**Wrist compass with a turning course ring: product brief**

**Who and why**
- Hikers, paddlers and snorkellers in Europe and North America want a heading at a glance, with both hands free.
- They also need to keep a chosen course, and find the way back, without remembering a number.

**Use**
- Read from above on the wrist, or from the side at eye level.
- Heading right to 5 degrees, steady within 6 seconds.
- Works when held up to 10 degrees out of level.
- A course set on the ring stays within 5 degrees of the one wanted.
- The ring turns both ways, with 1 to 5 N at the fingers.

**Size and fit**
- Head no longer than 55 mm along the strap and no higher than 20 mm, to pass under a cuff.
- Whole product no heavier than 35 g.
- Closes on wrists of 160 to 200 mm.
- Takes ordinary 18 mm watch straps as spares: gap 18.1 to 18.3 mm, bar holes 1.0 to 1.1 mm.

**Knocks and weather**
- Survives a 50 N tug on the strap when it catches.
- Survives a 50 N thumb on the window.
- Use from -20 to 60 °C, in sun, rain and salt water. Surface snorkelling only, with no depth rating.
- Nothing may drift across the dial and spoil the reading in heat or cold.

**Business**
- 100,000 a year.
- Factory cost of 4 euros at most, for a shop price near 15 euros.

**Maker**
- A plastics moulder that also makes small metal parts, with hand assembly at benches.
- It can't grind anything thinner than 0.6 mm.

**Design reasoning**

## What the brief fixes first

The Earth's field is weak, so the card must turn with almost no friction, yet settle in 6 s. The card needs a flat face for reading from above and a sloping skirt for reading from the side. Mechanical loads are 50 N on a strap and 50 N on the window. Heat and cold act 40 °C either side of a 20 °C fill.

| Question | Options | Choice |
|---|---|---|
| Damping | Air, or oil | Oil. In air little but pivot friction stops the swing |
| Oil growth, about 0.25 mL in 7 mL | Rigid capsule, bubble, or diaphragm | Diaphragm. Rigid: 3.6% at about 1 GPa is over 300 bar. Bubble: 0.25 mL is a ball 7.8 mm across that wanders over the card |
| Case | Die-cast zinc, or ABS | ABS. About 1.5 cm³ of zinc adds 8 g and takes the product to 36 g |
| Ring steps | 36 or 72 | 72. Steps of 10° can leave 5° of error, the whole allowance |
| Magnet | Bought rare-earth, or hardened steel strip | Steel. It is weaker, but blanked in-house in one stroke, which serves the 4 euros |

## A card on a point, with room to lean

The card is 28.3 mm across its hem, with a 3.5 mm skirt. A brass hub holds a sapphire V jewel, which rests on a fixed steel point. The card's face lies 0.5 mm below the point, and skirt and magnet hang lower still, so it levels itself.

The card's rounded edge meets the lens at 11.4° of tilt, and its hem meets the deck at about 11.8°. Both exceed the 10° asked. The magnet sits 0.15 mm south of centre, so that its weight balances the dip of the field in northern middle latitudes. A second blank, 0.07 mm off centre, serves the far south of North America.

Upside down, the hub falls 0.5 mm onto a boss under the lens. The pin reaches 2.2 mm into the hub, so the card can't come off.

A thumb must not close that 0.5 mm gap. For a polycarbonate lens 1.6 mm thick and 15.8 mm in radius, clamped at its rim, F = 16πDδ/a² gives about 90 N. The side wall yields a little, so I estimate 80 N. Stiffness goes with the cube of thickness: at the side wall's 1.3 mm, 80 N would fall to about 43 N.

## Oil that changes volume

A 0.6 mm TPU diaphragm closes the capsule behind. I estimate that it moves 0.95 mm for 0.25 mL. It has 1.1 mm to the deck above and 1.0 mm to the back below. The pivot stands on a separate, perforated deck. On the diaphragm itself, the point would move by more than the 0.5 mm over the hub.

The back has four vents, so water pressure reaches the diaphragm and the oil, and barely loads the lens.

## A ring that remembers the course

The ring carries two hooded arcs with a grip behind each. A double mark brackets north on the card, and a single mark opposite gives the return. Between the arcs the sides stay open for reading the skirt. The ring is clear, so that an arc in the way doesn't hide the skirt, and its marks are printed white.

Four pawls moulded in the ring's skirt spring into 72 notches in the case. This needs no separate spring or ball. Each pawl is cut free to 11.5 mm from the middle of its side. As a curved beam that thickens from 0.9 to 1.2 mm, I estimate that it bends 1.5 times as far under the same load as one cut to 10 mm, so it is a third softer. Polycarbonate is about as stiff here as ABS. On each side one pawl leads and one trails, whichever way the ring turns. A 5° step leaves at most 2.5° of setting error.

The index line on the lens must agree with the strap. A 1.0 mm rib on the cover sits in a 1.1 mm notch in the floor, and four 4.5 mm ears on the floor sit in 4.6 mm pockets in the case. Together they allow about 0.3°. The ears are unevenly spaced, so the capsule fits one way only. They lie at the lug roots, because at the case's sides the pockets would leave a wall of only 0.5 mm at their corners.

## Fifty newtons on a 1 mm bar

The watch interface allows a bar of about 1 mm. If the soft strap loaded it evenly, the moment would be 50 × 18.1 / 8 = 113 N·mm, or 1,150 MPa: it would bend. A bronze sleeve, 2.0 mm outside and 1.2 mm inside, takes that bending at about 160 MPa and passes the load to the bar's ends. There the shear is 25 N / 0.785 mm² = 32 MPa.

At a hole the long strap has (15.8 - 4) × 1.3 = 15.3 mm², so 3.3 MPa. The hole's edge governs: the 2 mm tongue bears on it with 50 / (2 × 1.3) = 19 MPa. If it tears in the tug test, the tongue must be wider.

Along the band, 46 mm between the lug bars, 72 mm of short strap and 43 mm to the first hole make 161 mm. Thirteen holes at 6 mm take this to 233 mm. The wrist inside is smaller, about 150 to 220 mm.

I mould the straps in their worn curve. Flat tools would be simpler, but the long strap's ribbed stretch beside the case curves at about 11 mm radius and would always pull back.

## Pieces, materials and tools

At 100,000 a year every plastic piece earns its own mould.

| Piece | Material | Process and what it asks |
|---|---|---|
| Case | ABS | Moulded; steps open to the back, slides for lug holes, cored lug roots |
| Back | ABS | Moulded; ridge that melts in the ultrasonic weld |
| Bezel | Clear PC, UV-stabilised | Moulded in a polished tool; hoods open to the core, slides for barbs and pawls; marks printed |
| Cover | PC | Moulded in a polished tool; gate in the side wall, away from lens and weld |
| Floor | PC | Moulded round the pivot; slide for the fill hole |
| Fill plug | PC | Moulded taper, no seam on its sealing face |
| Diaphragm | TPU | Moulded; flat land for adhesive |
| Card | PA6 | Moulded; sunk marks |
| Hub | Brass C260 | Headed; tail rolled over under the magnet |
| Pivot | Stainless 420 | Headed and hardened; point polished, being too fine to grind |
| Magnet | Stainless 420 | Blanked, hardened, magnetised after riveting; two blanks, 0.15 and 0.07 mm off centre |
| Lug pins | Phosphor bronze | Hard-drawn wire, headed; knurled end bites in one lug |
| Sleeves | Phosphor bronze | Cut from tube |
| Straps, keeper | TPU | Moulded; side pins for tunnels, two jaws for the long strap |
| Buckle frame, tongue | Stainless 316 | Blanked, bent, tumbled |

Bought: the V jewel, a 16 × 1.5 mm spring bar, and 3 cSt silicone oil, which spares polycarbonate.

## Why the capsule goes in from behind

1. Rivet card, magnet and hub; cement in the jewel; magnetise and balance.
2. Glue the diaphragm to the floor, set the card on its point and weld on the cover.
3. Fill with oil, press in the taper plug, wash, and fuse its butt.
4. Print the bezel's marks and snap it into the case from the front.
5. Insert the capsule from behind. The bezel's hoods overhang the lens, so it can't enter from the front. Weld on the back, which traps the ears.
6. Build up the band and press in the lug pins.

## Check against the brief

| Target | Verdict |
|---|---|
| Read from above and the side | Met from above, where an arrow shows north. Missed from the side: the ring's two 96° openings show the skirt, but its dots repeat every 45°, so north looks like south. Letters must be added; they aren't in the model yet. In an opaque ring an arc in the way would hide the skirt, and turning it aside would lose the set course. So the ring is moulded in UV-stabilised clear polycarbonate with its marks printed, which adds some cost; whether the skirt reads well through the sloping grips has to be tested |
| Heading within 5°, steady in 6 s | To be tested; settling estimated at about 5 s. The finest marks stand 15° apart; if the eye can't split that in three, the card needs 5° marks |
| 10° out of level | Met where the vertical field is near the 45 µT that the card is balanced for: 11.4° there. I estimate a lean of 3.4° on the magnetic equator, where the target is missed. In proportion, the 1.4° to spare covers about 27 to 63 µT: Europe and most of North America, with little margin in the far south. For the rest of North America a second blank is stocked, its offset shrunk in proportion to the vertical field: 0.15 × 21 / 45 = 0.07 mm balances 21 µT and covers about 3 to 39 µT |
| Stored course within 5° | Met by the mechanism: 2.5° from the step, 0.3° from the keys. That leaves 2.2° for the eye, to be tested |
| Ring force 1 to 5 N | Met by estimate when new: 1.3 to 2.9 N normally, and 4 N if the plastic runs dry at a friction of 0.6. Pawls cut free to only 10 mm would take 2.0 to 4.4 N, but about 6 N dry; these are a third softer, and 6 × 2/3 = 4 N. The ring holds its course less firmly for it; the force is to be measured on moulded rings, dry and wet. The pawls rest 0.2 mm sprung; how far they relax at 60 °C, and whether 1 N remains, has to be worked out |
| Head 55 × 20 mm | Met: 50 mm long, 17.0 mm high over the marks |
| 35 g | Met: 28 g with oil |
| Wrists 160 to 200 mm | Met by estimate; the largest sizes have little tail |
| 18 mm strap fit | Met at nominal size only: gap 18.1 mm, opening slightly with draft; holes 1.1 mm. Both lie on a limit, so the mould must aim inside it, at about 18.15 and 1.05 mm. Each bar's knurl also scores one of its two holes |
| 50 N tug | To be tested at 20 °C; missed by estimate at 60 °C. With the straps pulling down round a wrist, I estimate up to 36 MPa in the case (yield 42) and 59 in the floor's ears (yield 62). At 60 °C both plastics yield below these stresses, so case and ears must be thickened where the stresses peak. Even when cool they aren't meant for a lasting load |
| 50 N thumb | To be tested; contact estimated at 80 N. A lasting push should stay below about 20 N |
| -20 to 60 °C, salt water, clear dial | To be tested. Diaphragm travel, itself an estimate, has only 0.05 mm spare at the back, so the back's well must be deeper; the head has 3 mm of height left. For the sun, cover and case need UV-stabilised grades too |
| 100,000 a year | Not shown: the processes suit it, but cavities, cycle times and bench hours have to be worked out |
| 4 euros | Not costed; served by the steel magnet, moulded pawls, snaps and welds. Material, tool and labour costs must be added up before release |
| Grinding limit | Met: the point is polished |

design.py (build123d, millimetres) builds the pieces and their assembly, and ends with product, the parts list, where each made piece names the folder of its shop programs. Its other words: bodies: what moves as one, the first standing still; joins: how the copies of a body hold; joints: a tree, each at 0 in the pose drawn; holds_by: the pair that keeps a setting, or hand, or load; stops: copies that meet at the end of a range; followers: pushed along until they touch; order: each copy with the way it comes from, and how far; show: about six seconds of the product at work; stands: false if it is held, hung or bolted down; slack: loose by nature, but captive; along: threaded on before the wire is fixed; bends: pressed aside as the other moves; in_place: wound, tied or threaded where it sits; limbs: a latch, tab or flap that bends as part of its piece; yearly: how many are made in a year; spec: the ratings, loads, sizes and flows of such a product; turn: leaves its place by turning; aside: pushed off its place meanwhile.

FILE: design.py
"""Wrist compass: an oil-filled capsule in a lugged case, with a clicking bezel and a buckled strap."""
from itertools import accumulate
from math import acos, cos, degrees, radians, sin, tan

from build123d import *


# The head's pieces are drawn with z from the case's back toward the dial, and y toward the upper lugs.
DRAFT, BLEND, PLAY = 1, 0.25, 0.1
LEAN = tan(radians(DRAFT))

# Case
CASE_R, CASE_H, CASE_EDGE = 20.9, 4.4, 0.3
LUG_X, LUG_Y, LUG_H, LUG_CORNER = 12.4, 25, 3, 0.6  # a lug's outer corner, and its height there
LUG_GAP, GAP_Y = 18.1, 20.7  # 18 mm watch lugs
PIN_Y, PIN_Z, PIN_HOLE = 23.1, 1.7, 1.1
PIN_D, PIN_L, PIN_CHAMFER = 1, 26, 0.15
KNURL_D, KNURL_L = 1.11, 3  # mean diameter; the crests stand at about 1.3 and cut into the lug
SLEEVE_D, SLEEVE_WALL, SLEEVE_L = 2, 0.4, 17.5
BORE_R, SHOULDER_Z, SEAT_R = 18.95, 2.4, 19.6  # the bore for the skirt, and the step for the barbs and the back
CLICKS, NOTCH_R, NOTCH_ANGLE = 72, 19.4, 120  # the detent's notches; their flanks meet
CORING_X, CORING_Y, CORING_R, CORING_H = 12, 18.8, 1.2, 2.8  # the lugs' roots are cored from behind

# Back
BACK_R, BACK_FLAT, BACK_LAND, BACK_T, WELL = 20.5, 19, 0.9, 1.1, 0.7  # the well leaves the diaphragm 1 mm
STAYS, STAY_FROM, VENTS, VENT_AT, VENT_D = 8, 16.4, 4, 16.9, 1.2
DIRECTOR_W, DIRECTOR_H = 0.4, 0.3  # the ridges on back and floor that melt in the ultrasonic welds

# Bezel
RING_R, RING_IN, RING_Z, WINDOW_Z = 20.2, 17.6, 6.5, 6.2
ARC_ANGLE, ARC_FOOT, ARC_R, ARC_Z = 84, 19.2, 18.7, 14.3
HOOD_R, HOOD_Z, HOOD_UNDER, HOOD_COVE = 15.2, 14.8, 13.6, 1
FLARE_ANGLE, FLARE_R, FLARE_Z, FLARE_BLEND = 48, 20.5, 11.5, 2
SIGHT_W, SIGHT_L, SIGHT_Y, SIGHT_Z, SIGHT_PITCH, SIGHT_DRAFT = 1.2, 2.6, 17.1, 15.2, 2.7, 8
SKIRT_R, SKIRT_Z = 18.8, 1.2
BARB_R, BARB_Z, BARB_LAND, BARB_FROM, BARB_TO = 19.35, 2.2, 0.15, 12, 16
PAWL_ROOT, PAWL_Z, PAWL_SLIT, NOSE_R, PRELOAD = 11.5, 3.4, 1, 0.5, 0.2  # four pawls; a click takes about 2 N
PAWL_IN, PAWL_ARC = 17.9, 16.4  # the pawls taper from inside, so that the capsule passes them

# Capsule
CAPSULE_R, CAPSULE_Z, COVER_T, COVER_EDGE = 17.3, 13.3, 1.3, 1.6
LENS_T = 1.6  # it bears a thumb's 80 N before its boss meets the hub
INDEX_FROM, INDEX_TO, INDEX_DEPTH = 6.5, 15, 0.1
STOP_R, STOP_H, SWELL_R = 1, 0.4, 3.5  # the boss, 0.5 over the hub, that keeps the card on its pivot
KEY_W, KEY_H = 1, 0.6  # a rib in the cover keys its index line to the floor
EARS, EAR_R, EAR_W = (47, 133, 223, 317), 20.2, 4.5  # uneven, so that the floor fits the case one way only
FLOOR_T, WALL_IN, WALL_R, WELD_Z, SPIGOT_H = 1, 15.2, 16.9, 3.9, 1
DECK_Z, DECK_T, POST_R, POST_Z, PORTS, PORT_AT, PORT_D = 2, 1.1, 1.55, 5, 6, 13.5, 2
DIAPHRAGM_R, DIAPHRAGM_T, DIAPHRAGM_Z, DISH_R, DISH_H = 16.2, 0.6, 0.4, 13, 0.5
FILL_Z, PLUG_D, PLUG_TIP, PLUG_L, PLUG_GRIP = 1.8, 1.3, 1.05, 1.8, 0.01
PIVOT_D, PIVOT_L, PIVOT_Z, STEM_D, STEM_L, POINT_ANGLE, POINT_R = 1.1, 7.4, 9.9, 0.6, 3, 60, 0.05

# Card
CARD_Z, CARD_R, CARD_T, CARD_DROP, CARD_LEAN = 9.4, 12.5, 0.9, 3.5, 25
NORTH = 55
MARK_W, MARK_DEPTH, DOT_AT, DOT_D, SIDE_DOT_D, SIDE_STEP = 0.3, 0.25, 5.7, 1.1, 0.9, 15
LINE_FROM, LINE_TO, ARROW_FROM, ARROW_TO, ARROW_W = 3.9, 8.7, 4.6, 11, 4.8
HUB_D, HUB_H, HUB_RIM, CROWN_R = 3.3, 1.4, 0.3, 0.5
SHANK_D, MOUTH_D, ROLL_D, ROLL_H, RIVET_HOLE = 2.4, 1.6, 3.1, 0.3, 2.5
JEWEL_D, JEWEL_H, JEWEL_BACK, JEWEL_ANGLE, JEWEL_PLAY = 1.2, 0.8, 0.4, 110, 0.05  # the V spans the point's side play
MAGNET_L, MAGNET_W, MAGNET_T, MAGNET_CORNER, PIP_L, PIP_AT = 20, 4.6, 0.46, 1, 2, 7.5
DIP_SHIFT = 0.15  # the magnet lies so far south; its weight balances the dip of a 45 uT vertical field (second blank: 0.07 for 21 uT)

# Straps. A back line is its heading at the lug pin, then the length and turn of each stretch.
LONG = -72, [(3, 0), (12, 61), (15, 8), (28, 52), (12, 22), (23, 63), (32, 0)]
SHORT = -2, [(3, 0), (27, 15), (8, 33), (11, 0), (8, 23), (15, 4)]
STRAP_T, WEB_T, HEAD_W, NECK_W, STRAP_W = 1.6, 1.3, 19.6, 17.8, 15.8
LOOP, TIP_W, TIP_L = 60, 12, 8
LONG_TAPER, SHORT_TAPER = (21, 34), (8, 47)  # from where to where each strap narrows to the buckle's width
KNUCKLE_R, KNUCKLE_END, KNUCKLE_MARK, NECK_L = 1.9, 1.65, (6.5, 0.5, 0.9), 3.2
RIBS, RIB_H, RIB_EDGE, RIB_INSET = [(0, 9.3), (11.8, 17), (19.3, 25.2)], 1.5, 0.5, 0.15
POCKET_W, POCKET_WALL, POCKET_TO = 13.6, 1, 0.2
CHEEK_T, CHEEK_W, CHEEK_FROM, CHEEK_TO = 3, 2.5, 3.7, 21
SCALLOP_AT, SCALLOP_R, SCALLOP_T = 13.5, 9, 2.2
PAD_W, PAD_GAP, PITCH, SHORT_PADS, PLAIN_L = 5.5, 1.8, 6, 5, 9.5
HOLE_L, HOLE_W, FIRST_HOLE, FIRST_PAD, LONG_PADS = 4, 2.3, 43, 31, 12
HOLES = 13  # for wrists of about 150 to 220 mm
LONG_TILT, JAW_FROM = 138, 76  # the long strap's lie in its mould, and where a slide takes over its holes from the cavity
RAMP_ANGLE, RAMP_L, TONGUE_SLOT = 28, 4.7, (7, 2.2)
PIN_TUNNEL, BAR_TUNNEL = 2.1, 1.8
KEEPER_AT, KEEPER_L, KEEPER_W, KEEPER_H, KEEPER_T = 42.3, 10.5, 17.4, 4, 1.1
KEEPER_SLOT, KEEPER_EDGE, KEEPER_SEAM, DIMPLE_R = (12.5, 2.6), 0.3, 0.15, 0.7

# Buckle
BAR_L, BAR_D, BAR_TIP, BAR_OUT, BAR_FLANGE, BAR_GO, BAR_STEM = 16, 1.5, 0.8, 1.1, 0.4, 1.4, 2.5  # 16 mm watch spring bar
FRAME_T, FRAME_L, FRAME_W, FRAME_BEND, FRAME_IN = 0.91, 13.6, 2.4, 2.5, 16.1
EYE_R, EYE_HOLE = 2, 1.1
FRAME_ARM = [(EYE_R, EYE_R, 1.9), (-EYE_R, EYE_R, 1.9), (-EYE_R, -1, 3), (EYE_R - FRAME_W, -5, 12)]  # corners, with their radii
TONGUE_W, TONGUE_T, TONGUE_L, TONGUE_LEAN, TONGUE_BEND, TONGUE_TIP = 2, 0.91, 14, 35, 1.5, 0.6
CURL_R, CURL, CURL_LEG = 0.91, 255, 1

LIFT, BUCKLE_SWING = 36.5, -2.5

COVER_IN = CAPSULE_R - COVER_T
GRIP = CARD_T + MAGNET_T
JEWEL_Z = PIVOT_Z - CARD_Z + JEWEL_BACK - JEWEL_H
BACK = KNUCKLE_R - RIB_H  # from the lug pin out to the back line
FROM_FLOOR = (Align.CENTER, Align.CENTER, Align.MIN)
ALONG_X = (0, 90, 0)
PLUG = Pos(WALL_R + PLAY / 2 - PLUG_L, 0, FILL_Z) * Rot(*ALONG_X)


def corners(sketch, *points):
    """The sketch's corners nearest to the points."""
    return [sketch.vertices().sort_by_distance(p)[0] for p in points]


def ears(play):
    """The plan of the floor's four ears, with so much play."""
    with BuildSketch(mode=Mode.PRIVATE) as plan:
        with Locations(*[Rot(0, 0, angle) * Pos(WALL_R, 0) for angle in EARS]):
            Rectangle(EAR_R + play - WALL_R, EAR_W + play, align=(Align.MIN, Align.CENTER))
    return plan.sketch


def make_case():
    tip = Vector(LUG_X, LUG_Y)
    touch = tip.rotate(Axis.Z, -degrees(acos(CASE_R / tip.length))).normalized() * CASE_R
    with BuildPart() as case:
        with BuildSketch() as plan:
            with BuildLine():
                Polyline(touch, tip, (0, LUG_Y))
                mirror(about=Plane.XZ)
                ThreePointArc(touch, (CASE_R, 0), (touch.X, -touch.Y))
                mirror(about=Plane.YZ)
            make_face()
            with GridLocations(0, 2 * LUG_Y, 1, 2):
                Rectangle(LUG_GAP, 2 * (LUG_Y - GAP_Y), mode=Mode.SUBTRACT)
            fillet(plan.vertices().filter_by(lambda v: abs(v.Y) > PIN_Y), LUG_CORNER)
        extrude(amount=CASE_H, taper=DRAFT)
        with BuildSketch(Plane.XZ):  # the face falls away toward the lugs
            Polygon((RING_R, CASE_H), (tip.length, LUG_H), (tip.length, CASE_H), align=None)
        revolve(axis=Axis.Z, mode=Mode.SUBTRACT)
        front = case.edges().filter_by(lambda e: e.bounding_box().min.Z > PIN_Z)
        chamfer(front.filter_by(lambda e: abs(e.center().X) > LUG_X and e.center().length > CASE_R), CASE_EDGE)
        Cone(SEAT_R + SHOULDER_Z * LEAN, SEAT_R, SHOULDER_Z, align=FROM_FLOOR, mode=Mode.SUBTRACT)
        with BuildSketch():  # the bore and its notches
            Circle(BORE_R)
            with PolarLocations(NOTCH_R, CLICKS):
                flank = Vector(-1.5, 0).rotate(Axis.Z, NOTCH_ANGLE / 2)
                Polygon((0, 0), (flank.X, -flank.Y), flank, align=None)
        extrude(amount=CASE_H, mode=Mode.SUBTRACT)
        extrude(ears(PLAY), FLOOR_T, mode=Mode.SUBTRACT)
        with GridLocations(2 * CORING_X, 2 * CORING_Y, 2, 2):
            Cone(CORING_R, CORING_R - CORING_H * LEAN, CORING_H, align=FROM_FLOOR, mode=Mode.SUBTRACT)
        with Locations((0, PIN_Y, PIN_Z), (0, -PIN_Y, PIN_Z)):
            Cylinder(PIN_HOLE / 2, 2 * CASE_R, rotation=ALONG_X, mode=Mode.SUBTRACT)
    return case.part


def make_back():
    """A vented dish that guards the diaphragm, and holds the floor's ears in the case. Its stays carry the floor's rim."""
    spigot, outside = SEAT_R - PLAY / 2, -WELL - BACK_T
    bore = spigot - BACK_T
    with BuildPart() as back:
        with BuildSketch(Plane.XZ) as section:
            bends = foot, heel = (bore - WELL, -WELL), (BACK_FLAT, outside)
            Polygon((0, outside), heel, (BACK_R - BLEND, -BACK_LAND), (BACK_R, 0), (spigot, 0), (spigot, BACK_LAND), (bore, BACK_LAND),
                    (bore, 0), foot, (0, -WELL), align=None)
            fillet(corners(section, *bends), BACK_T)
        revolve(axis=Axis.Z)
        extrude(ears(4 * PLAY), BACK_T, mode=Mode.SUBTRACT)
        with BuildSketch(), PolarLocations(STAY_FROM, STAYS, 180 / STAYS):
            Rectangle(spigot - STAY_FROM, BACK_T, align=(Align.MIN, Align.CENTER))
        extrude(amount=-WELL)
        with PolarLocations(VENT_AT, VENTS, 180 / VENTS):
            Hole(VENT_D / 2)
    return back.part


def bezel_bore():
    """The room that the bezel leaves for the capsule."""
    with BuildPart(mode=Mode.PRIVATE) as bore:
        with BuildSketch(Plane.XZ) as section:
            cove = (RING_IN - (HOOD_UNDER - CASE_H) * LEAN, HOOD_UNDER)
            Polygon((0, 0), (RING_IN, 0), (RING_IN, CASE_H), cove, (0, HOOD_UNDER), align=None)
            fillet(corners(section, cove), HOOD_COVE)
        revolve(axis=Axis.Z)
        with BuildSketch():
            SlotOverall(2 * PAWL_IN, 2 * PAWL_ARC)
        extrude(amount=CASE_H)
    return bore.part


def make_bezel():
    lean = (RING_Z - CASE_H) * LEAN
    with BuildPart() as bezel:
        with BuildSketch(Plane.XY.offset(SKIRT_Z)):  # four barbs
            Circle(BARB_R)
            with GridLocations(0, BARB_FROM + BARB_TO, 1, 2):
                Rectangle(2 * RING_R, BARB_TO - BARB_FROM, mode=Mode.INTERSECT)
        extrude(amount=BARB_Z - SKIRT_Z)
        nose = Vector(NOTCH_R - NOSE_R / sin(radians(NOTCH_ANGLE / 2)) + PRELOAD, 0).rotate(Axis.Z, 360 / CLICKS)
        with BuildSketch(Plane.XY.offset(SKIRT_Z)), GridLocations(0, 2 * nose.Y, 1, 2):  # the pawls' noses, moulded further out than they sit
            SlotCenterToCenter(2 * nose.X, 2 * NOSE_R)
        extrude(amount=PAWL_Z - SKIRT_Z)
        with BuildSketch(Plane.XZ):  # a lead-in on barbs and noses
            start = Vector(SKIRT_R - PLAY, SKIRT_Z)
            end = start + (Vector(BARB_R, BARB_Z - BARB_LAND) - start) * 2
            Polygon(start, (end.X, SKIRT_Z), end, align=None)
        revolve(axis=Axis.Z, mode=Mode.SUBTRACT)
        with BuildSketch(Plane.XZ) as section:  # skirt, ring and hood
            rim, brow, lip = (RING_R - lean, RING_Z), (ARC_R, ARC_Z), (HOOD_R + lean, HOOD_Z)
            Polygon((HOOD_R, SKIRT_Z), (SKIRT_R, SKIRT_Z), (SKIRT_R, CASE_H), (RING_R, CASE_H), rim,
                    (ARC_FOOT, RING_Z), brow, lip, (HOOD_R, HOOD_UNDER), align=None)
            fillet(corners(section, rim, brow, lip), BLEND)
        revolve(axis=Axis.Z)
        for side in 90, 270:  # a flared grip behind each arc
            with BuildSketch(Plane.XZ.rotated((0, 0, side - FLARE_ANGLE / 2))) as flare:
                knee = (FLARE_R - lean, WINDOW_Z)
                Polygon((SKIRT_R, CASE_H), (FLARE_R, CASE_H), knee, (SKIRT_R, FLARE_Z), align=None)
                fillet(corners(flare, knee), FLARE_BLEND)
            revolve(axis=Axis.Z, revolution_arc=FLARE_ANGLE)
        with BuildSketch(Plane.XY.offset(WINDOW_Z)), PolarLocations(0, 2):  # the side windows leave two arcs
            edge = Vector(0, 2 * RING_R).rotate(Axis.Z, -ARC_ANGLE / 2)
            Polygon((edge.X, -edge.Y), edge, edge / 4, (edge.X / 4, -edge.Y / 4), align=None)
        extrude(amount=HOOD_Z, taper=-DRAFT, mode=Mode.SUBTRACT)
        with BuildSketch(Plane.XY.offset(ARC_Z)):  # the double mark and the single one
            with Locations((-SIGHT_PITCH / 2, SIGHT_Y), (SIGHT_PITCH / 2, SIGHT_Y), (0, -SIGHT_Y)):
                Rectangle(SIGHT_W, SIGHT_L)
        extrude(amount=SIGHT_Z - ARC_Z, taper=SIGHT_DRAFT)
        with BuildSketch(Plane.YZ) as slit:  # a T frees two pawls in each flank of the skirt; either way, one leads and one trails
            Polygon((0, 0), (PAWL_SLIT / 2, 0), (PAWL_SLIT / 2, PAWL_Z), (PAWL_ROOT, PAWL_Z), (PAWL_ROOT, CASE_H), (0, CASE_H), align=None)
            fillet(corners(slit, (PAWL_ROOT, PAWL_Z)), PAWL_SLIT / 2)
            mirror(about=Plane.YZ)
        extrude(amount=RING_R, both=True, mode=Mode.SUBTRACT)
        add(bezel_bore(), mode=Mode.SUBTRACT)
    return bezel.part


def make_cover():
    ceiling, lean = CAPSULE_Z - LENS_T, (CAPSULE_Z - WELD_Z) * LEAN
    with BuildPart() as cover:
        with BuildSketch(Plane.XZ) as section:
            outer, inner = (CAPSULE_R - lean, CAPSULE_Z), (COVER_IN - lean, ceiling)
            Polygon((COVER_IN, WELD_Z), (CAPSULE_R, WELD_Z), outer, (0, CAPSULE_Z), (0, ceiling - STOP_H),
                    (STOP_R, ceiling - STOP_H), (SWELL_R, ceiling), inner, align=None)
            fillet(corners(section, outer), COVER_EDGE)
            fillet(corners(section, inner), COVER_EDGE - COVER_T)
        revolve(axis=Axis.Z)
        with BuildSketch(Plane.XY.offset(WELD_Z)), Locations((0, COVER_IN)):  # the key
            Rectangle(KEY_W, 2 * KEY_H)
        extrude(amount=ceiling - WELD_Z, taper=-DRAFT)
        with BuildSketch(Plane.XY.offset(CAPSULE_Z)), Locations((0, (INDEX_FROM + INDEX_TO) / 2)):  # index line
            Rectangle(MARK_W, INDEX_TO - INDEX_FROM)
        extrude(amount=-INDEX_DEPTH, mode=Mode.SUBTRACT)
    return cover.part


def make_floor():
    """A ring with a spigot for the cover. Oil passes through its deck, so the pivot keeps its height in heat and cold."""
    spigot, recess = COVER_IN - PLAY, DIAPHRAGM_R + 2 * PLAY
    deck, top, lean = DECK_Z + DECK_T, WELD_Z + SPIGOT_H, (WELD_Z - FLOOR_T) * LEAN
    with BuildPart() as floor:
        with BuildSketch(Plane.XZ) as section:
            roots = under, inside, post = (WALL_IN - lean, DECK_Z), (spigot - DECK_T, deck), (POST_R + lean, deck)
            Polygon((0, DECK_Z), under, (WALL_IN, DIAPHRAGM_Z), (recess, DIAPHRAGM_Z), (recess, 0), (CAPSULE_R, 0),
                    (CAPSULE_R - lean, FLOOR_T), (WALL_R + lean, FLOOR_T), (WALL_R, WELD_Z), (spigot, WELD_Z), (spigot - lean, top),
                    (spigot - DECK_T + lean, top), inside, post, (POST_R, POST_Z), (0, POST_Z), align=None)
            fillet(corners(section, *roots), BLEND)
        revolve(axis=Axis.Z)
        extrude(ears(0), FLOOR_T)
        with Locations((0, spigot, WELD_Z)):  # the notch for the cover's key
            Box(KEY_W + PLAY, 3 * FLOOR_T, SPIGOT_H, align=FROM_FLOOR, mode=Mode.SUBTRACT)
        with PolarLocations(PORT_AT, PORTS):
            Hole(PORT_D / 2)
        add(fill_hole(), mode=Mode.SUBTRACT)
        add(Pos(0, 0, PIVOT_Z - PIVOT_L) * make_pivot(), mode=Mode.SUBTRACT)
    return floor.part


def make_diaphragm():
    """A soft dish. It moves 0.95 in or out as the oil's volume changes between -20 and 60 C, at 0.03 bar or less."""
    with BuildPart() as diaphragm:
        with BuildSketch(Plane.XZ):
            under = [(0, DISH_H), (DISH_R, DISH_H), (WALL_IN - PLAY, 0), (DIAPHRAGM_R, 0)]
            Polygon(*under, *[(r, z + DIAPHRAGM_T) for r, z in reversed(under)], align=None)
        revolve(axis=Axis.Z)
    return diaphragm.part


def fill_hole():
    """The plug's taper, a little tighter; it runs on under the deck into a port."""
    past = PLUG_L / 2
    flare = (PLUG_D - PLUG_TIP) * past / PLUG_L
    with BuildPart(mode=Mode.PRIVATE) as hole, Locations(PLUG * Pos(0, 0, -past)):
        Cone((PLUG_TIP - PLUG_GRIP - flare) / 2, (PLUG_D - PLUG_GRIP + flare) / 2, PLUG_L + 2 * past, align=FROM_FLOOR)
    return hole.part


def make_plug():
    """A taper that is seated in the wet hole with 10 N. The capsule is then washed, and a hot tip fuses the butt to the wall."""
    with BuildPart() as plug:  # it seals in 7 mL of 3 cSt silicone oil at 20 C; the oil is not drawn
        Cone(PLUG_TIP / 2, PLUG_D / 2, PLUG_L, align=FROM_FLOOR)
    return plug.part


def pivot_section():
    """Half section: shank, shoulder, stem and point. The shoulder seats in the floor's mould and sets the point's height."""
    r, stem, slope = PIVOT_D / 2, STEM_D / 2, tan(radians(POINT_ANGLE / 2))
    neck, point = PIVOT_L - STEM_L, (stem - POINT_R) / slope + POINT_R
    return [(0, 0), (r - PIN_CHAMFER, 0), (r, PIN_CHAMFER), (r, neck - (r - stem) / slope), (stem, neck),
            (stem, PIVOT_L - point), (POINT_R, PIVOT_L - POINT_R), (0, PIVOT_L)]


def make_pivot():
    with BuildPart(mode=Mode.PRIVATE) as pivot:  # the point's polished radius is drawn as a small cone
        with BuildSketch(Plane.XZ):
            Polygon(*pivot_section(), align=None)
        revolve(axis=Axis.Z)
    return pivot.part

def make_card():
    """North is +y; the face is at z = 0."""
    slope = tan(radians(CARD_LEAN))
    hem, wall = CARD_R + CARD_DROP * slope, CARD_T / cos(radians(CARD_LEAN))
    with BuildPart() as card:
        with BuildSketch(Plane.XZ) as section:
            outer, inner = (CARD_R, 0), (CARD_R - wall + CARD_T * slope, -CARD_T)
            Polygon((RIVET_HOLE / 2, 0), (RIVET_HOLE / 2, -CARD_T), inner, (hem - wall, -CARD_DROP), (hem, -CARD_DROP), outer, align=None)
            fillet(corners(section, outer), 2 * CARD_T)
            fillet(corners(section, inner), CARD_T)
        revolve(axis=Axis.Z)
        with BuildSketch(Plane.XY.offset(-CARD_T)), GridLocations(MAGNET_W + CARD_T + 2 * PLAY, 2 * PIP_AT, 2, 2):
            Rectangle(CARD_T, PIP_L)  # pips key the magnet to north
        extrude(amount=-MAGNET_T)
        with BuildSketch():  # the top scale
            arrow = Polygon((-ARROW_W / 2, ARROW_FROM), (ARROW_W / 2, ARROW_FROM), (0, ARROW_TO), align=None)
            offset(arrow, -MARK_W, mode=Mode.SUBTRACT)
            with PolarLocations((LINE_FROM + LINE_TO) / 2, 4, 45):
                Rectangle(LINE_TO - LINE_FROM, MARK_W)
            with PolarLocations(DOT_AT, 3, 180, 270):
                Circle(DOT_D / 2)
                Rectangle(DOT_AT - HUB_D / 2, MARK_W, align=(Align.MAX, Align.CENTER))
        extrude(amount=-MARK_DEPTH, mode=Mode.SUBTRACT)
        dot = Pos((CARD_R + hem) / 2, 0, -CARD_DROP / 2) * Rot(0, -90 - CARD_LEAN, 0)
        with Locations(*[Rot(0, 0, a) * dot for a in range(0, 360, SIDE_STEP) if a % 45]):  # the side scale
            Cone(SIDE_DOT_D, 0, 2 * MARK_DEPTH, mode=Mode.SUBTRACT)
    return card.part

def hub_section(tail):
    """Half section of the hub, from the jewel's pocket round to the crown; tail lies below the magnet."""
    pocket = (JEWEL_D + JEWEL_PLAY) / 2
    inside = [(0, JEWEL_Z + JEWEL_H), (pocket, JEWEL_Z + JEWEL_H), (pocket, JEWEL_Z), (MOUTH_D / 2, -GRIP)]
    return [*inside, *tail, (SHANK_D / 2, 0), (HUB_D / 2, 0), (HUB_D / 2, HUB_RIM), (CROWN_R, HUB_H), (0, HUB_H)]


def make_hub():
    rolled = [((MOUTH_D + ROLL_H) / 2, -GRIP - ROLL_H), (ROLL_D / 2, -GRIP - ROLL_H), (ROLL_D / 2, -GRIP), (SHANK_D / 2, -GRIP)]
    with BuildPart() as hub:
        with BuildSketch(Plane.XZ):
            Polygon(*hub_section(rolled), align=None)
        revolve(axis=Axis.Z)
    return hub.part


def make_jewel():
    depth = JEWEL_H - JEWEL_BACK
    with BuildPart() as jewel:
        Cylinder(JEWEL_D / 2, JEWEL_H, align=FROM_FLOOR)
        Cone(depth * tan(radians(JEWEL_ANGLE / 2)), 0, depth, align=FROM_FLOOR, mode=Mode.SUBTRACT)
    return jewel.part


def make_magnet():
    """Hardened chromium steel, magnetised along its length; it brings the card to north in about 5 s."""
    with BuildPart() as magnet:
        with BuildSketch():
            with Locations((0, -DIP_SHIFT)):
                RectangleRounded(MAGNET_W, MAGNET_L, MAGNET_CORNER)
            Circle(RIVET_HOLE / 2, mode=Mode.SUBTRACT)
        extrude(amount=MAGNET_T)
    return magnet.part


def pin_section():
    """Half section: a shank that slips through lugs and sleeve, and the knurled end that holds in one lug."""
    r, knurl, end = PIN_D / 2, KNURL_D / 2, PIN_L / 2
    return [(0, -end), (r - PIN_CHAMFER, -end), (r, PIN_CHAMFER - end), (r, end - KNURL_L - 2 * PIN_CHAMFER), (knurl, end - KNURL_L),
            (knurl, end - PIN_CHAMFER), (knurl - PIN_CHAMFER, end), (0, end)]


def make_lug_pin():
    with BuildPart() as pin:
        with BuildSketch(Plane.XZ):
            Polygon(*pin_section(), align=None)
        revolve(axis=Axis.Z)
    return pin.part


def make_sleeve():
    """Lines the strap's knuckle and leads its pull to the pin's ends, so that the pin is sheared and hardly bent."""
    with BuildPart() as sleeve:
        Cylinder(SLEEVE_D / 2, SLEEVE_L)
        Hole(SLEEVE_D / 2 - SLEEVE_WALL)
    return sleeve.part


def length(path):
    return sum(run for run, _ in path[1])


def spot(path, s, out=0):
    """The place s along a strap's back line and out beyond it, in side view; its x runs along the strap."""
    heading, stretches = path
    at = Vector(0, -BACK).rotate(Axis.Z, heading)
    for run, turn in stretches:
        step = min(run, s)
        half = turn * step / run / 2
        at += Vector(step * sin(radians(half)) / radians(half) if half else step, 0).rotate(Axis.Z, heading + half)
        heading, s = heading + 2 * half, s - step
    return Location(at, heading) * Pos(0, -out)


def across(path, s, out=0):
    """The plane of the strap there: x across it, y along it, z toward the wrist."""
    place = spot(path, s, out)
    return Plane((0, place.position.X, place.position.Y)).rotated((place.orientation.Z, 0, 0))


def track(path, start, end, out):
    """The lines and arcs that run beside the back line from start to end."""
    knots = accumulate(run for run, _ in path[1])
    stops = [start, *[s for s in knots if start < s < end], end]
    thirds = [[spot(path, s, out).position for s in (a, (a + b) / 2, b)] for a, b in zip(stops, stops[1:])]
    return [Edge.make_line(p, r) if p + r == 2 * q else Edge.make_three_point_arc(p, q, r) for p, q, r in thirds]


def band(path, start, end, inner, outer, lean=0):
    """Side view of a stretch of strap between two depths; its ends lean in toward the outer one."""
    low, high = track(path, start, end, inner), track(path, start + lean if start else 0, end - lean, outer)
    return Face(Wire([*low, *high, Edge.make_line(low[0] @ 0, high[0] @ 0), Edge.make_line(low[-1] @ 1, high[-1] @ 1)]))


def edges_of(width):
    """Two side planes, from which strips of that width are extruded toward +x, one inside each edge of the strap."""
    return Plane.YZ.offset(-HEAD_W / 2), Plane.YZ.offset(HEAD_W / 2 - width)


def margins(path, taper, inset=0):
    """What lies beside a tapered strap, or beside its ribs."""
    wide, slim = HEAD_W / 2 - inset, STRAP_W / 2 - inset
    start, end = (spot(path, s).position.X for s in taper)
    with BuildPart(mode=Mode.PRIVATE) as beside:
        with BuildSketch():
            Polygon((wide, -LOOP), (HEAD_W, -LOOP), (HEAD_W, LOOP), (slim, LOOP), (slim, end), (wide, start), align=None)
            mirror(about=Plane.YZ)
        extrude(amount=2 * LOOP, both=True)
    return beside.part


def strap(path, taper, notches):
    """What both straps share: knuckle, ribs, cheeks, taper, and pads on the wrist side between the notches."""
    with BuildPart() as body:
        with BuildSketch(Plane.YZ) as ribs:
            add([band(path, start, end, -WEB_T / 2, RIB_H, RIB_EDGE) for start, end in RIBS])
            fillet(corners(ribs, *[spot(path, s, RIB_H).position for rib in RIBS for s in rib if s]), RIB_EDGE)
        extrude(amount=HEAD_W / 2, both=True)
        add(margins(path, taper, RIB_INSET), mode=Mode.SUBTRACT)
        with BuildSketch(Plane.YZ):
            add(band(path, 0, length(path), -WEB_T, 0))
            add(band(path, 0, RIBS[0][1], -BACK - KNUCKLE_R, -WEB_T / 2))
            Circle(KNUCKLE_R)
            with Locations(spot(path, 0, -BACK) * Pos(-KNUCKLE_END, 0)):  # the knuckle's end is flat
                Rectangle(KNUCKLE_R, 2 * KNUCKLE_R, align=(Align.MAX, Align.CENTER), mode=Mode.SUBTRACT)
        extrude(amount=HEAD_W / 2, both=True)
        with BuildSketch(Plane.YZ):  # the ribs are cored from the wrist side
            add([band(path, start + POCKET_WALL, end - POCKET_WALL, -STRAP_T, -POCKET_TO, RIB_EDGE) for start, end in RIBS[1:]])
        extrude(amount=POCKET_W / 2, both=True, mode=Mode.SUBTRACT)
        with BuildSketch(*edges_of(CHEEK_W)):
            add(band(path, CHEEK_FROM, CHEEK_TO, -CHEEK_T, -WEB_T / 2))
            with Locations(spot(path, SCALLOP_AT, -SCALLOP_T - SCALLOP_R).position):
                Circle(SCALLOP_R, mode=Mode.SUBTRACT)
        extrude(amount=CHEEK_W)
        with BuildSketch(*edges_of(PAD_W)):
            add([band(path, a + PAD_GAP / 2, b - PAD_GAP / 2, -STRAP_T, -WEB_T / 2) for a, b in zip(notches, notches[1:])])
        extrude(amount=PAD_W)
        with BuildSketch(across(path, 0)), GridLocations(HEAD_W, 0, 2, 1):  # the neck between the lugs
            Rectangle(HEAD_W - NECK_W, 2 * NECK_L)
        extrude(amount=CHEEK_T, both=True, mode=Mode.SUBTRACT)
        add(margins(path, taper), mode=Mode.SUBTRACT)
        Cylinder(PIN_TUNNEL / 2, HEAD_W, rotation=ALONG_X, mode=Mode.SUBTRACT)
        with Locations(across(path, 0)), Locations((0, -KNUCKLE_END, 0)):  # the oblong on the knuckle's end
            Box(*KNUCKLE_MARK)
    return body.part


def make_long_strap():
    with BuildPart() as long:
        add(strap(LONG, LONG_TAPER, [FIRST_PAD + k * PITCH for k in range(LONG_PADS + 1)]))
        with BuildSketch(across(LONG, length(LONG))):  # the tail narrows at its tip
            Polygon((TIP_W / 2, 0), (STRAP_W / 2, -TIP_L), (HEAD_W, -TIP_L), (HEAD_W, 0), align=None)
            mirror(about=Plane.YZ)
        extrude(amount=CHEEK_T, both=True, mode=Mode.SUBTRACT)
        for s in range(FIRST_HOLE, FIRST_HOLE + HOLES * PITCH, PITCH):  # each hole leans along its mould's draw
            with BuildSketch(across(LONG, s, -WEB_T)):
                SlotOverall(HOLE_L, HOLE_W)
            draw = Vector(0, 0, 1) if s < JAW_FROM else Vector(0, -1, 0)
            extrude(amount=CHEEK_T, dir=draw.rotate(Axis.X, -LONG_TILT), both=True, mode=Mode.SUBTRACT)
    return long.part


def make_short_strap():
    end = length(SHORT)
    bar = across(SHORT, end, -KNUCKLE_R)
    with BuildPart() as short:
        add(strap(SHORT, SHORT_TAPER, [end - k * PITCH for k in range(SHORT_PADS + 1, 0, -1)]))
        with BuildSketch(Plane.YZ):  # the buckle's knuckle
            add(band(SHORT, end - PLAIN_L, end - KNUCKLE_R, -STRAP_T, -WEB_T / 2))
            with Locations(spot(SHORT, end, -KNUCKLE_R)):
                Circle(KNUCKLE_R)
                Polygon((0, 0), Vector(0, KNUCKLE_R).rotate(Axis.Z, RAMP_ANGLE), (-RAMP_L, WEB_T - KNUCKLE_R), (0, -KNUCKLE_R / 2), align=None)
        extrude(amount=STRAP_W / 2, both=True)
        with Locations(bar):
            Cylinder(BAR_TUNNEL / 2, HEAD_W, rotation=ALONG_X, mode=Mode.SUBTRACT)
        with BuildSketch(bar):
            SlotOverall(*TONGUE_SLOT, rotation=90)
        extrude(amount=CHEEK_T, both=True, mode=Mode.SUBTRACT)
    return short.part


def make_keeper():
    """The straps pass along y; the wrist is toward +z."""
    with BuildPart() as keeper:
        with BuildSketch(Plane.XZ) as section:  # each side rises to a seam
            x, z = KEEPER_W / 2 + KEEPER_T, KEEPER_H / 2 + KEEPER_T
            Polygon((x, 0), (x - KEEPER_SEAM, z), (KEEPER_SEAM - x, z), (-x, 0), align=None)
            fillet(section.vertices().group_by(Axis.Y)[-1], KEEPER_T)
            mirror(about=Plane.XZ)
            RectangleRounded(KEEPER_W, KEEPER_H, KEEPER_EDGE, mode=Mode.SUBTRACT)
        extrude(amount=KEEPER_L / 2, both=True)
        chamfer([edge for rim in keeper.faces().filter_by(Axis.Y) for edge in rim.outer_wire().edges()], KEEPER_EDGE)
        with BuildSketch(Plane.YZ.offset(-KEEPER_W / 2 - KEEPER_T)):  # the dimple in one side
            Circle(DIMPLE_R)
        extrude(amount=MARK_DEPTH, taper=45, mode=Mode.SUBTRACT)
        with BuildSketch():
            SlotOverall(*KEEPER_SLOT)
        extrude(amount=KEEPER_H, mode=Mode.SUBTRACT)
    return keeper.part


def make_buckle_frame():
    with BuildPart() as frame:
        with BuildSketch(Plane.XZ):
            RectangleRounded(FRAME_IN + 2 * FRAME_T, 2 * FRAME_L, FRAME_BEND + FRAME_T)
            RectangleRounded(FRAME_IN, 2 * (FRAME_L - FRAME_T), FRAME_BEND, mode=Mode.SUBTRACT)
        extrude(amount=FRAME_W, both=True)
        with BuildSketch(Plane.YZ) as arm:
            Polygon((EYE_R, -FRAME_L), *[(y, z) for y, z, _ in FRAME_ARM], (EYE_R - FRAME_W, -FRAME_L), align=None)
            for y, z, radius in FRAME_ARM:
                fillet(corners(arm, (y, z)), radius)
            Circle(EYE_HOLE / 2, mode=Mode.SUBTRACT)
        extrude(amount=FRAME_IN, both=True, mode=Mode.INTERSECT)
    return frame.part


def tongue_line():
    """The tongue's middle line: its curl, the slope through the strap, and the tip on the frame."""
    with BuildLine(mode=Mode.PRIVATE) as line:
        curl = CenterArc((0, 0), CURL_R + TONGUE_T / 2, 180 + TONGUE_LEAN - CURL, CURL)
        Line(curl @ 0 - (curl % 0) * CURL_LEG, curl @ 0)
        rest = EYE_R + TONGUE_T / 2
        knee = curl @ 1 + (curl % 1) * ((rest - (curl @ 1).X) / sin(radians(TONGUE_LEAN)))
        FilletPolyline(curl @ 1, knee, (rest, -TONGUE_L), radius=TONGUE_BEND + TONGUE_T / 2)
    return line.wire()


def make_tongue():
    with BuildPart() as tongue:
        with BuildSketch(Plane.YZ):
            trace(tongue_line(), TONGUE_T)
        extrude(amount=TONGUE_W / 2, both=True)
        fillet(tongue.edges().filter_by(Axis.Y).group_by(Axis.Z)[0], TONGUE_TIP)
    return tongue.part


def make_bar_tube():
    end = BAR_L / 2 - 3 * BAR_FLANGE - BAR_GO
    with BuildPart() as tube:
        Cylinder(BAR_D / 2, 2 * end, rotation=ALONG_X)
        Cylinder(BAR_TIP / 2 + 0.02, 2 * end, rotation=ALONG_X, mode=Mode.SUBTRACT)
    return tube.part


def make_bar_pin():
    with BuildPart() as pin:
        with Locations(Plane.YZ.offset(BAR_L / 2 + BAR_OUT).reverse()):
            Cylinder(BAR_TIP / 2, BAR_OUT + 3 * BAR_FLANGE + BAR_GO + BAR_STEM, align=FROM_FLOOR)
        with Locations(*[(BAR_L / 2 - k * BAR_FLANGE, 0, 0) for k in (0.5, 2.5)]):
            Cylinder(BAR_D / 2, BAR_FLANGE, rotation=ALONG_X)
    return pin.part


HEAD = Pos(0, 0, LIFT) * Rot(90, 0, 0)
CARD = HEAD * Pos(0, 0, CARD_Z) * Rot(0, 0, NORTH)
LOWER = Pos(0, -PIN_Z, LIFT - PIN_Y)
UPPER = Pos(0, -PIN_Z, LIFT + PIN_Y) * Rot(0, 180, 0)
BUCKLE = Pos((UPPER * across(SHORT, length(SHORT), -KNUCKLE_R).location).position) * Rot(BUCKLE_SWING, 0, 0)
KEEPER = UPPER * across(SHORT, KEEPER_AT, KEEPER_H / 2 - STRAP_T).location

if __name__ == "__main__":
    lug_pin, sleeve, bar_pin = make_lug_pin(), make_sleeve(), make_bar_pin()
    assembly = Compound(children=[
        HEAD * make_case(),  # Case-1
        HEAD * make_back(),  # Back-1
        HEAD * make_bezel(),  # Bezel-1
        HEAD * make_cover(),  # Cover-1
        HEAD * make_floor(),  # Floor-1
        HEAD * Pos(0, 0, DIAPHRAGM_Z - DIAPHRAGM_T) * make_diaphragm(),  # Diaphragm-1
        HEAD * PLUG * make_plug(),  # Plug-1
        HEAD * Pos(0, 0, PIVOT_Z - PIVOT_L) * make_pivot(),  # Pivot-1
        CARD * make_card(),  # Card-1
        CARD * make_hub(),  # Hub-1
        CARD * Pos(0, 0, JEWEL_Z) * make_jewel(),  # Jewel-1
        CARD * Pos(0, 0, -GRIP) * make_magnet(),  # Magnet-1
        *[Pos(end.position) * Rot(*ALONG_X) * lug_pin for end in (UPPER, LOWER)],  # Lug pin
        *[Pos(end.position) * Rot(*ALONG_X) * sleeve for end in (UPPER, LOWER)],  # Sleeve
        UPPER * make_short_strap(),  # Short strap-1
        LOWER * make_long_strap(),  # Long strap-1
        KEEPER * make_keeper(),  # Keeper-1
        BUCKLE * make_buckle_frame(),  # Buckle frame-1
        BUCKLE * make_tongue(),  # Tongue-1
        BUCKLE * make_bar_tube(),  # Spring bar tube-1
        *[BUCKLE * Rot(0, 0, turn) * bar_pin for turn in (0, 180)],  # Spring bar pin
    ])


def made(folder, material, finish, **more):
    return {"folder": folder, "material": material, "finish": finish, **more}


def on_head(*point):
    return list((HEAD * Pos(*point)).position)


def link(body, on, place, swing, after):
    # A hinge of the band with the buckle open, as far as the drawn pieces meet; the soft straps bend on from there
    return {"name": body, "type": "hinge", "on": on, "moves": body, "at": list(place.position), "axis": RIGHT,
            "range": swing, "after": after, "holds_by": "hand"}


def pawl(name, side, end):
    """A pawl of the bezel, which bends about its root."""
    reach = PAWL_ROOT - PAWL_SLIT / 2
    xs, ys = sorted((0, side * RING_R)), sorted((end * PAWL_SLIT / 4, end * reach))
    root = on_head(side * ((RING_IN + SKIRT_R) ** 2 / 4 - reach**2) ** 0.5, end * reach, (SKIRT_Z + PAWL_Z) / 2)
    return {"name": name, "of": "Bezel-1", "box": list(zip(xs, ys, (0, PAWL_Z + PAWL_SLIT / 2))), "at": root, "axis": [0, side * end, 0], "range": [0, 5]}


PAWLS = {"upper right pawl": (1, 1), "lower right pawl": (1, -1), "upper left pawl": (-1, 1), "lower left pawl": (-1, -1)}
SPRING_BAR = {"bought": "watch spring bar 16 x 1.5, double flange, stainless", "material": "stainless steel 304", "finish": "stainless steel"}
FRONT, REAR, RIGHT, BELOW = [0, -1, 0], [0, 1, 0], [1, 0, 0], [0, 0, -1]
BAR = ["Spring bar tube-1", "Spring bar pin-1", "Spring bar pin-2"]

product = {
    "name": "Wrist compass",
    "yearly": 100000,
    "pieces": {
        "Case": made("case", "ABS", "black plastic"),
        "Back": made("back", "ABS", "black plastic", set=True),
        "Bezel": made("bezel", "PC", "clear"),  # UV-stabilised; its marks are printed white
        "Cover": made("cover", "PC", "clear"),
        "Floor": made("floor", "PC", "clear", set=True),
        "Diaphragm": made("diaphragm", "TPU", "clear"),
        "Plug": made("plug", "PC", "clear"),
        "Pivot": made("pivot", "stainless steel 420", "stainless steel"),
        "Card": made("card", "PA6", "white plastic"),
        "Hub": made("hub", "brass C260", "brass", set=True),
        "Jewel": {"bought": "V jewel bearing 1.2 x 0.8, 110 deg, seat radius 0.1, sapphire", "finish": "clear", "grams": 0.003,
                  "material": "glass"},
        "Magnet": made("magnet", "stainless steel 420", "stainless steel"),
        "Lug pin": made("lug_pin", "phosphor bronze", "bronze"),
        "Sleeve": made("sleeve", "phosphor bronze", "bronze"),
        "Short strap": made("short_strap", "TPU", "black rubber", flexible=True),
        "Long strap": made("long_strap", "TPU", "black rubber", flexible=True),
        "Keeper": made("keeper", "TPU", "black rubber"),
        "Buckle frame": made("buckle_frame", "stainless steel 316", "stainless steel"),
        "Tongue": made("tongue", "stainless steel 316", "stainless steel"),
        "Spring bar tube": {**SPRING_BAR, "grams": 0.09},
        "Spring bar pin": {**SPRING_BAR, "grams": 0.03},
    },
    "bodies": {
        "case": ["Case-1"], "bezel": ["Bezel-1"], "card": ["Card-1", "Hub-1", "Jewel-1", "Magnet-1"], "long strap": ["Long strap-1", "Sleeve-2"],
        "short strap": ["Short strap-1", "Sleeve-1", *BAR], "keeper": ["Keeper-1"], "frame": ["Buckle frame-1"], "tongue": ["Tongue-1"]},
    "joins": [
        ["Cover-1", "Floor-1", "weld"],  # ultrasonic, with the horn on the floor's rim
        ["Diaphragm-1", "Floor-1", "glue"],  # with UV acrylate, while both are dry
        ["Plug-1", "Floor-1", "weld"],
        ["Back-1", "Case-1", "weld"],  # ultrasonic
        ["Floor-1", "Pivot-1", "overmould"],
        ["Jewel-1", "Hub-1", "glue"],
        ["Hub-1", "Magnet-1", "stake"],
        ["Bezel-1", "Case-1", "snap"],
        ["Lug pin-1", "Case-1", "press"],
        ["Lug pin-2", "Case-1", "press"],
    ],
    "joints": [
        {"name": "card", "type": "ball", "on": "case", "moves": "card", "at": on_head(0, 0, PIVOT_Z), "axis": FRONT,
         "range": {"tilt": [-10, 10], "lean": [-10, 10], "turn": [-180, 180]}, "holds_by": "load"},  # the load is the Earth's field
        {"name": "bezel", "type": "hinge", "on": "case", "moves": "bezel", "at": on_head(0, 0, CASE_H), "axis": FRONT, "holds_by": ["Bezel-1", "Case-1"]},
        link("short strap", "case", UPPER, [-36, 187], {"long strap": -90}),
        link("long strap", "case", LOWER, [-119, 55], {}),
        link("frame", "short strap", BUCKLE, [-163, 0], {"long strap": -90}),
        link("tongue", "short strap", BUCKLE, [0, 155], {"long strap": -90}),
        # The keeper slides from the ribs to the buckle; a straight slide ends where the strap curves
        {"name": "keeper", "type": "slide", "on": "short strap", "moves": "keeper", "at": list(KEEPER.position),
         "axis": list(KEEPER.y_axis.direction), "range": [-1.6, 3.5], "slack": True},
    ],
    "stops": [
        {"joint": "tongue", "at": 155, "between": ["Tongue-1", "Short strap-1"]},
        {"joint": "keeper", "at": 3.5, "between": ["Keeper-1", "Short strap-1"]},
    ],
    "bends": [["Short strap-1", "Tongue-1"], ["Short strap-1", "Buckle frame-1"]],
    "limbs": [pawl(name, *where) for name, where in PAWLS.items()],
    "followers": [{"joint": name, "between": [name, "Case-1"], "toward": -1} for name in PAWLS],

    "order": [
        {"group": "card", "steps": [
            {"put": ["Card-1"]},
            {"put": ["Magnet-1"], "from": REAR, "travel": 8},
            {"put": ["Hub-1"], "from": FRONT, "travel": 8},
            {"put": ["Jewel-1"], "from": REAR, "travel": 8}]},
        {"group": "capsule", "steps": [
            {"put": ["Pivot-1"]},
            {"put": ["Floor-1"], "from": REAR, "travel": 10},  # moulded round the pivot
            {"put": ["Diaphragm-1"], "from": REAR, "travel": 5},
            {"put": ["@card"], "from": FRONT, "travel": 10},
            {"put": ["Cover-1"], "from": FRONT, "travel": 15},
            {"put": ["Plug-1"], "from": RIGHT, "travel": 8}]},
        {"group": "band", "steps": [
            {"put": ["Short strap-1"]},
            {"put": ["Sleeve-1"], "from": RIGHT, "travel": 25},
            {"put": ["Keeper-1"], "along": "Short strap-1"},
            {"put": ["Tongue-1"], "from": BELOW, "travel": 10},
            {"put": BAR, "from": RIGHT, "travel": 25},
            {"put": ["Buckle frame-1"], "from": FRONT, "travel": 10, "aside": {"Spring bar pin-1": [-1.2, 0, 0], "Spring bar pin-2": [1.2, 0, 0]}},
            {"put": ["Long strap-1"], "in_place": "threaded"},
            {"put": ["Sleeve-2"], "from": RIGHT, "travel": 25}]},
        {"put": ["Case-1"]},
        {"put": ["Bezel-1"], "from": FRONT, "travel": 10},
        {"put": ["@capsule"], "from": REAR, "travel": 20},
        {"put": ["Back-1"], "from": REAR, "travel": 5},
        {"put": ["@band"], "from": REAR, "travel": 20},
        {"put": ["Lug pin-1", "Lug pin-2"], "from": RIGHT, "travel": 35},
    ],
    "show": [
        {"move": {"card.turn": -125, "card.tilt": 6}, "seconds": 1.3},
        {"move": {"card.turn": 60, "card.tilt": -4}, "seconds": 1.3},
        {"move": {"card.turn": -15, "card.tilt": 0}, "seconds": 0.8},
        {"move": {"card.turn": 0}, "seconds": 0.6},
        {"move": {"bezel": NORTH}, "seconds": 2},
    ],
    "stands": False,
    "spec": {"grams": 28, "loads": [  # the mass includes the oil
        {"on": "Long strap-1", "newtons": 50, "way": BELOW}, {"on": "Cover-1", "newtons": 50, "way": REAR}, {"in": "Cover-1", "bar": 0.5}]},
}
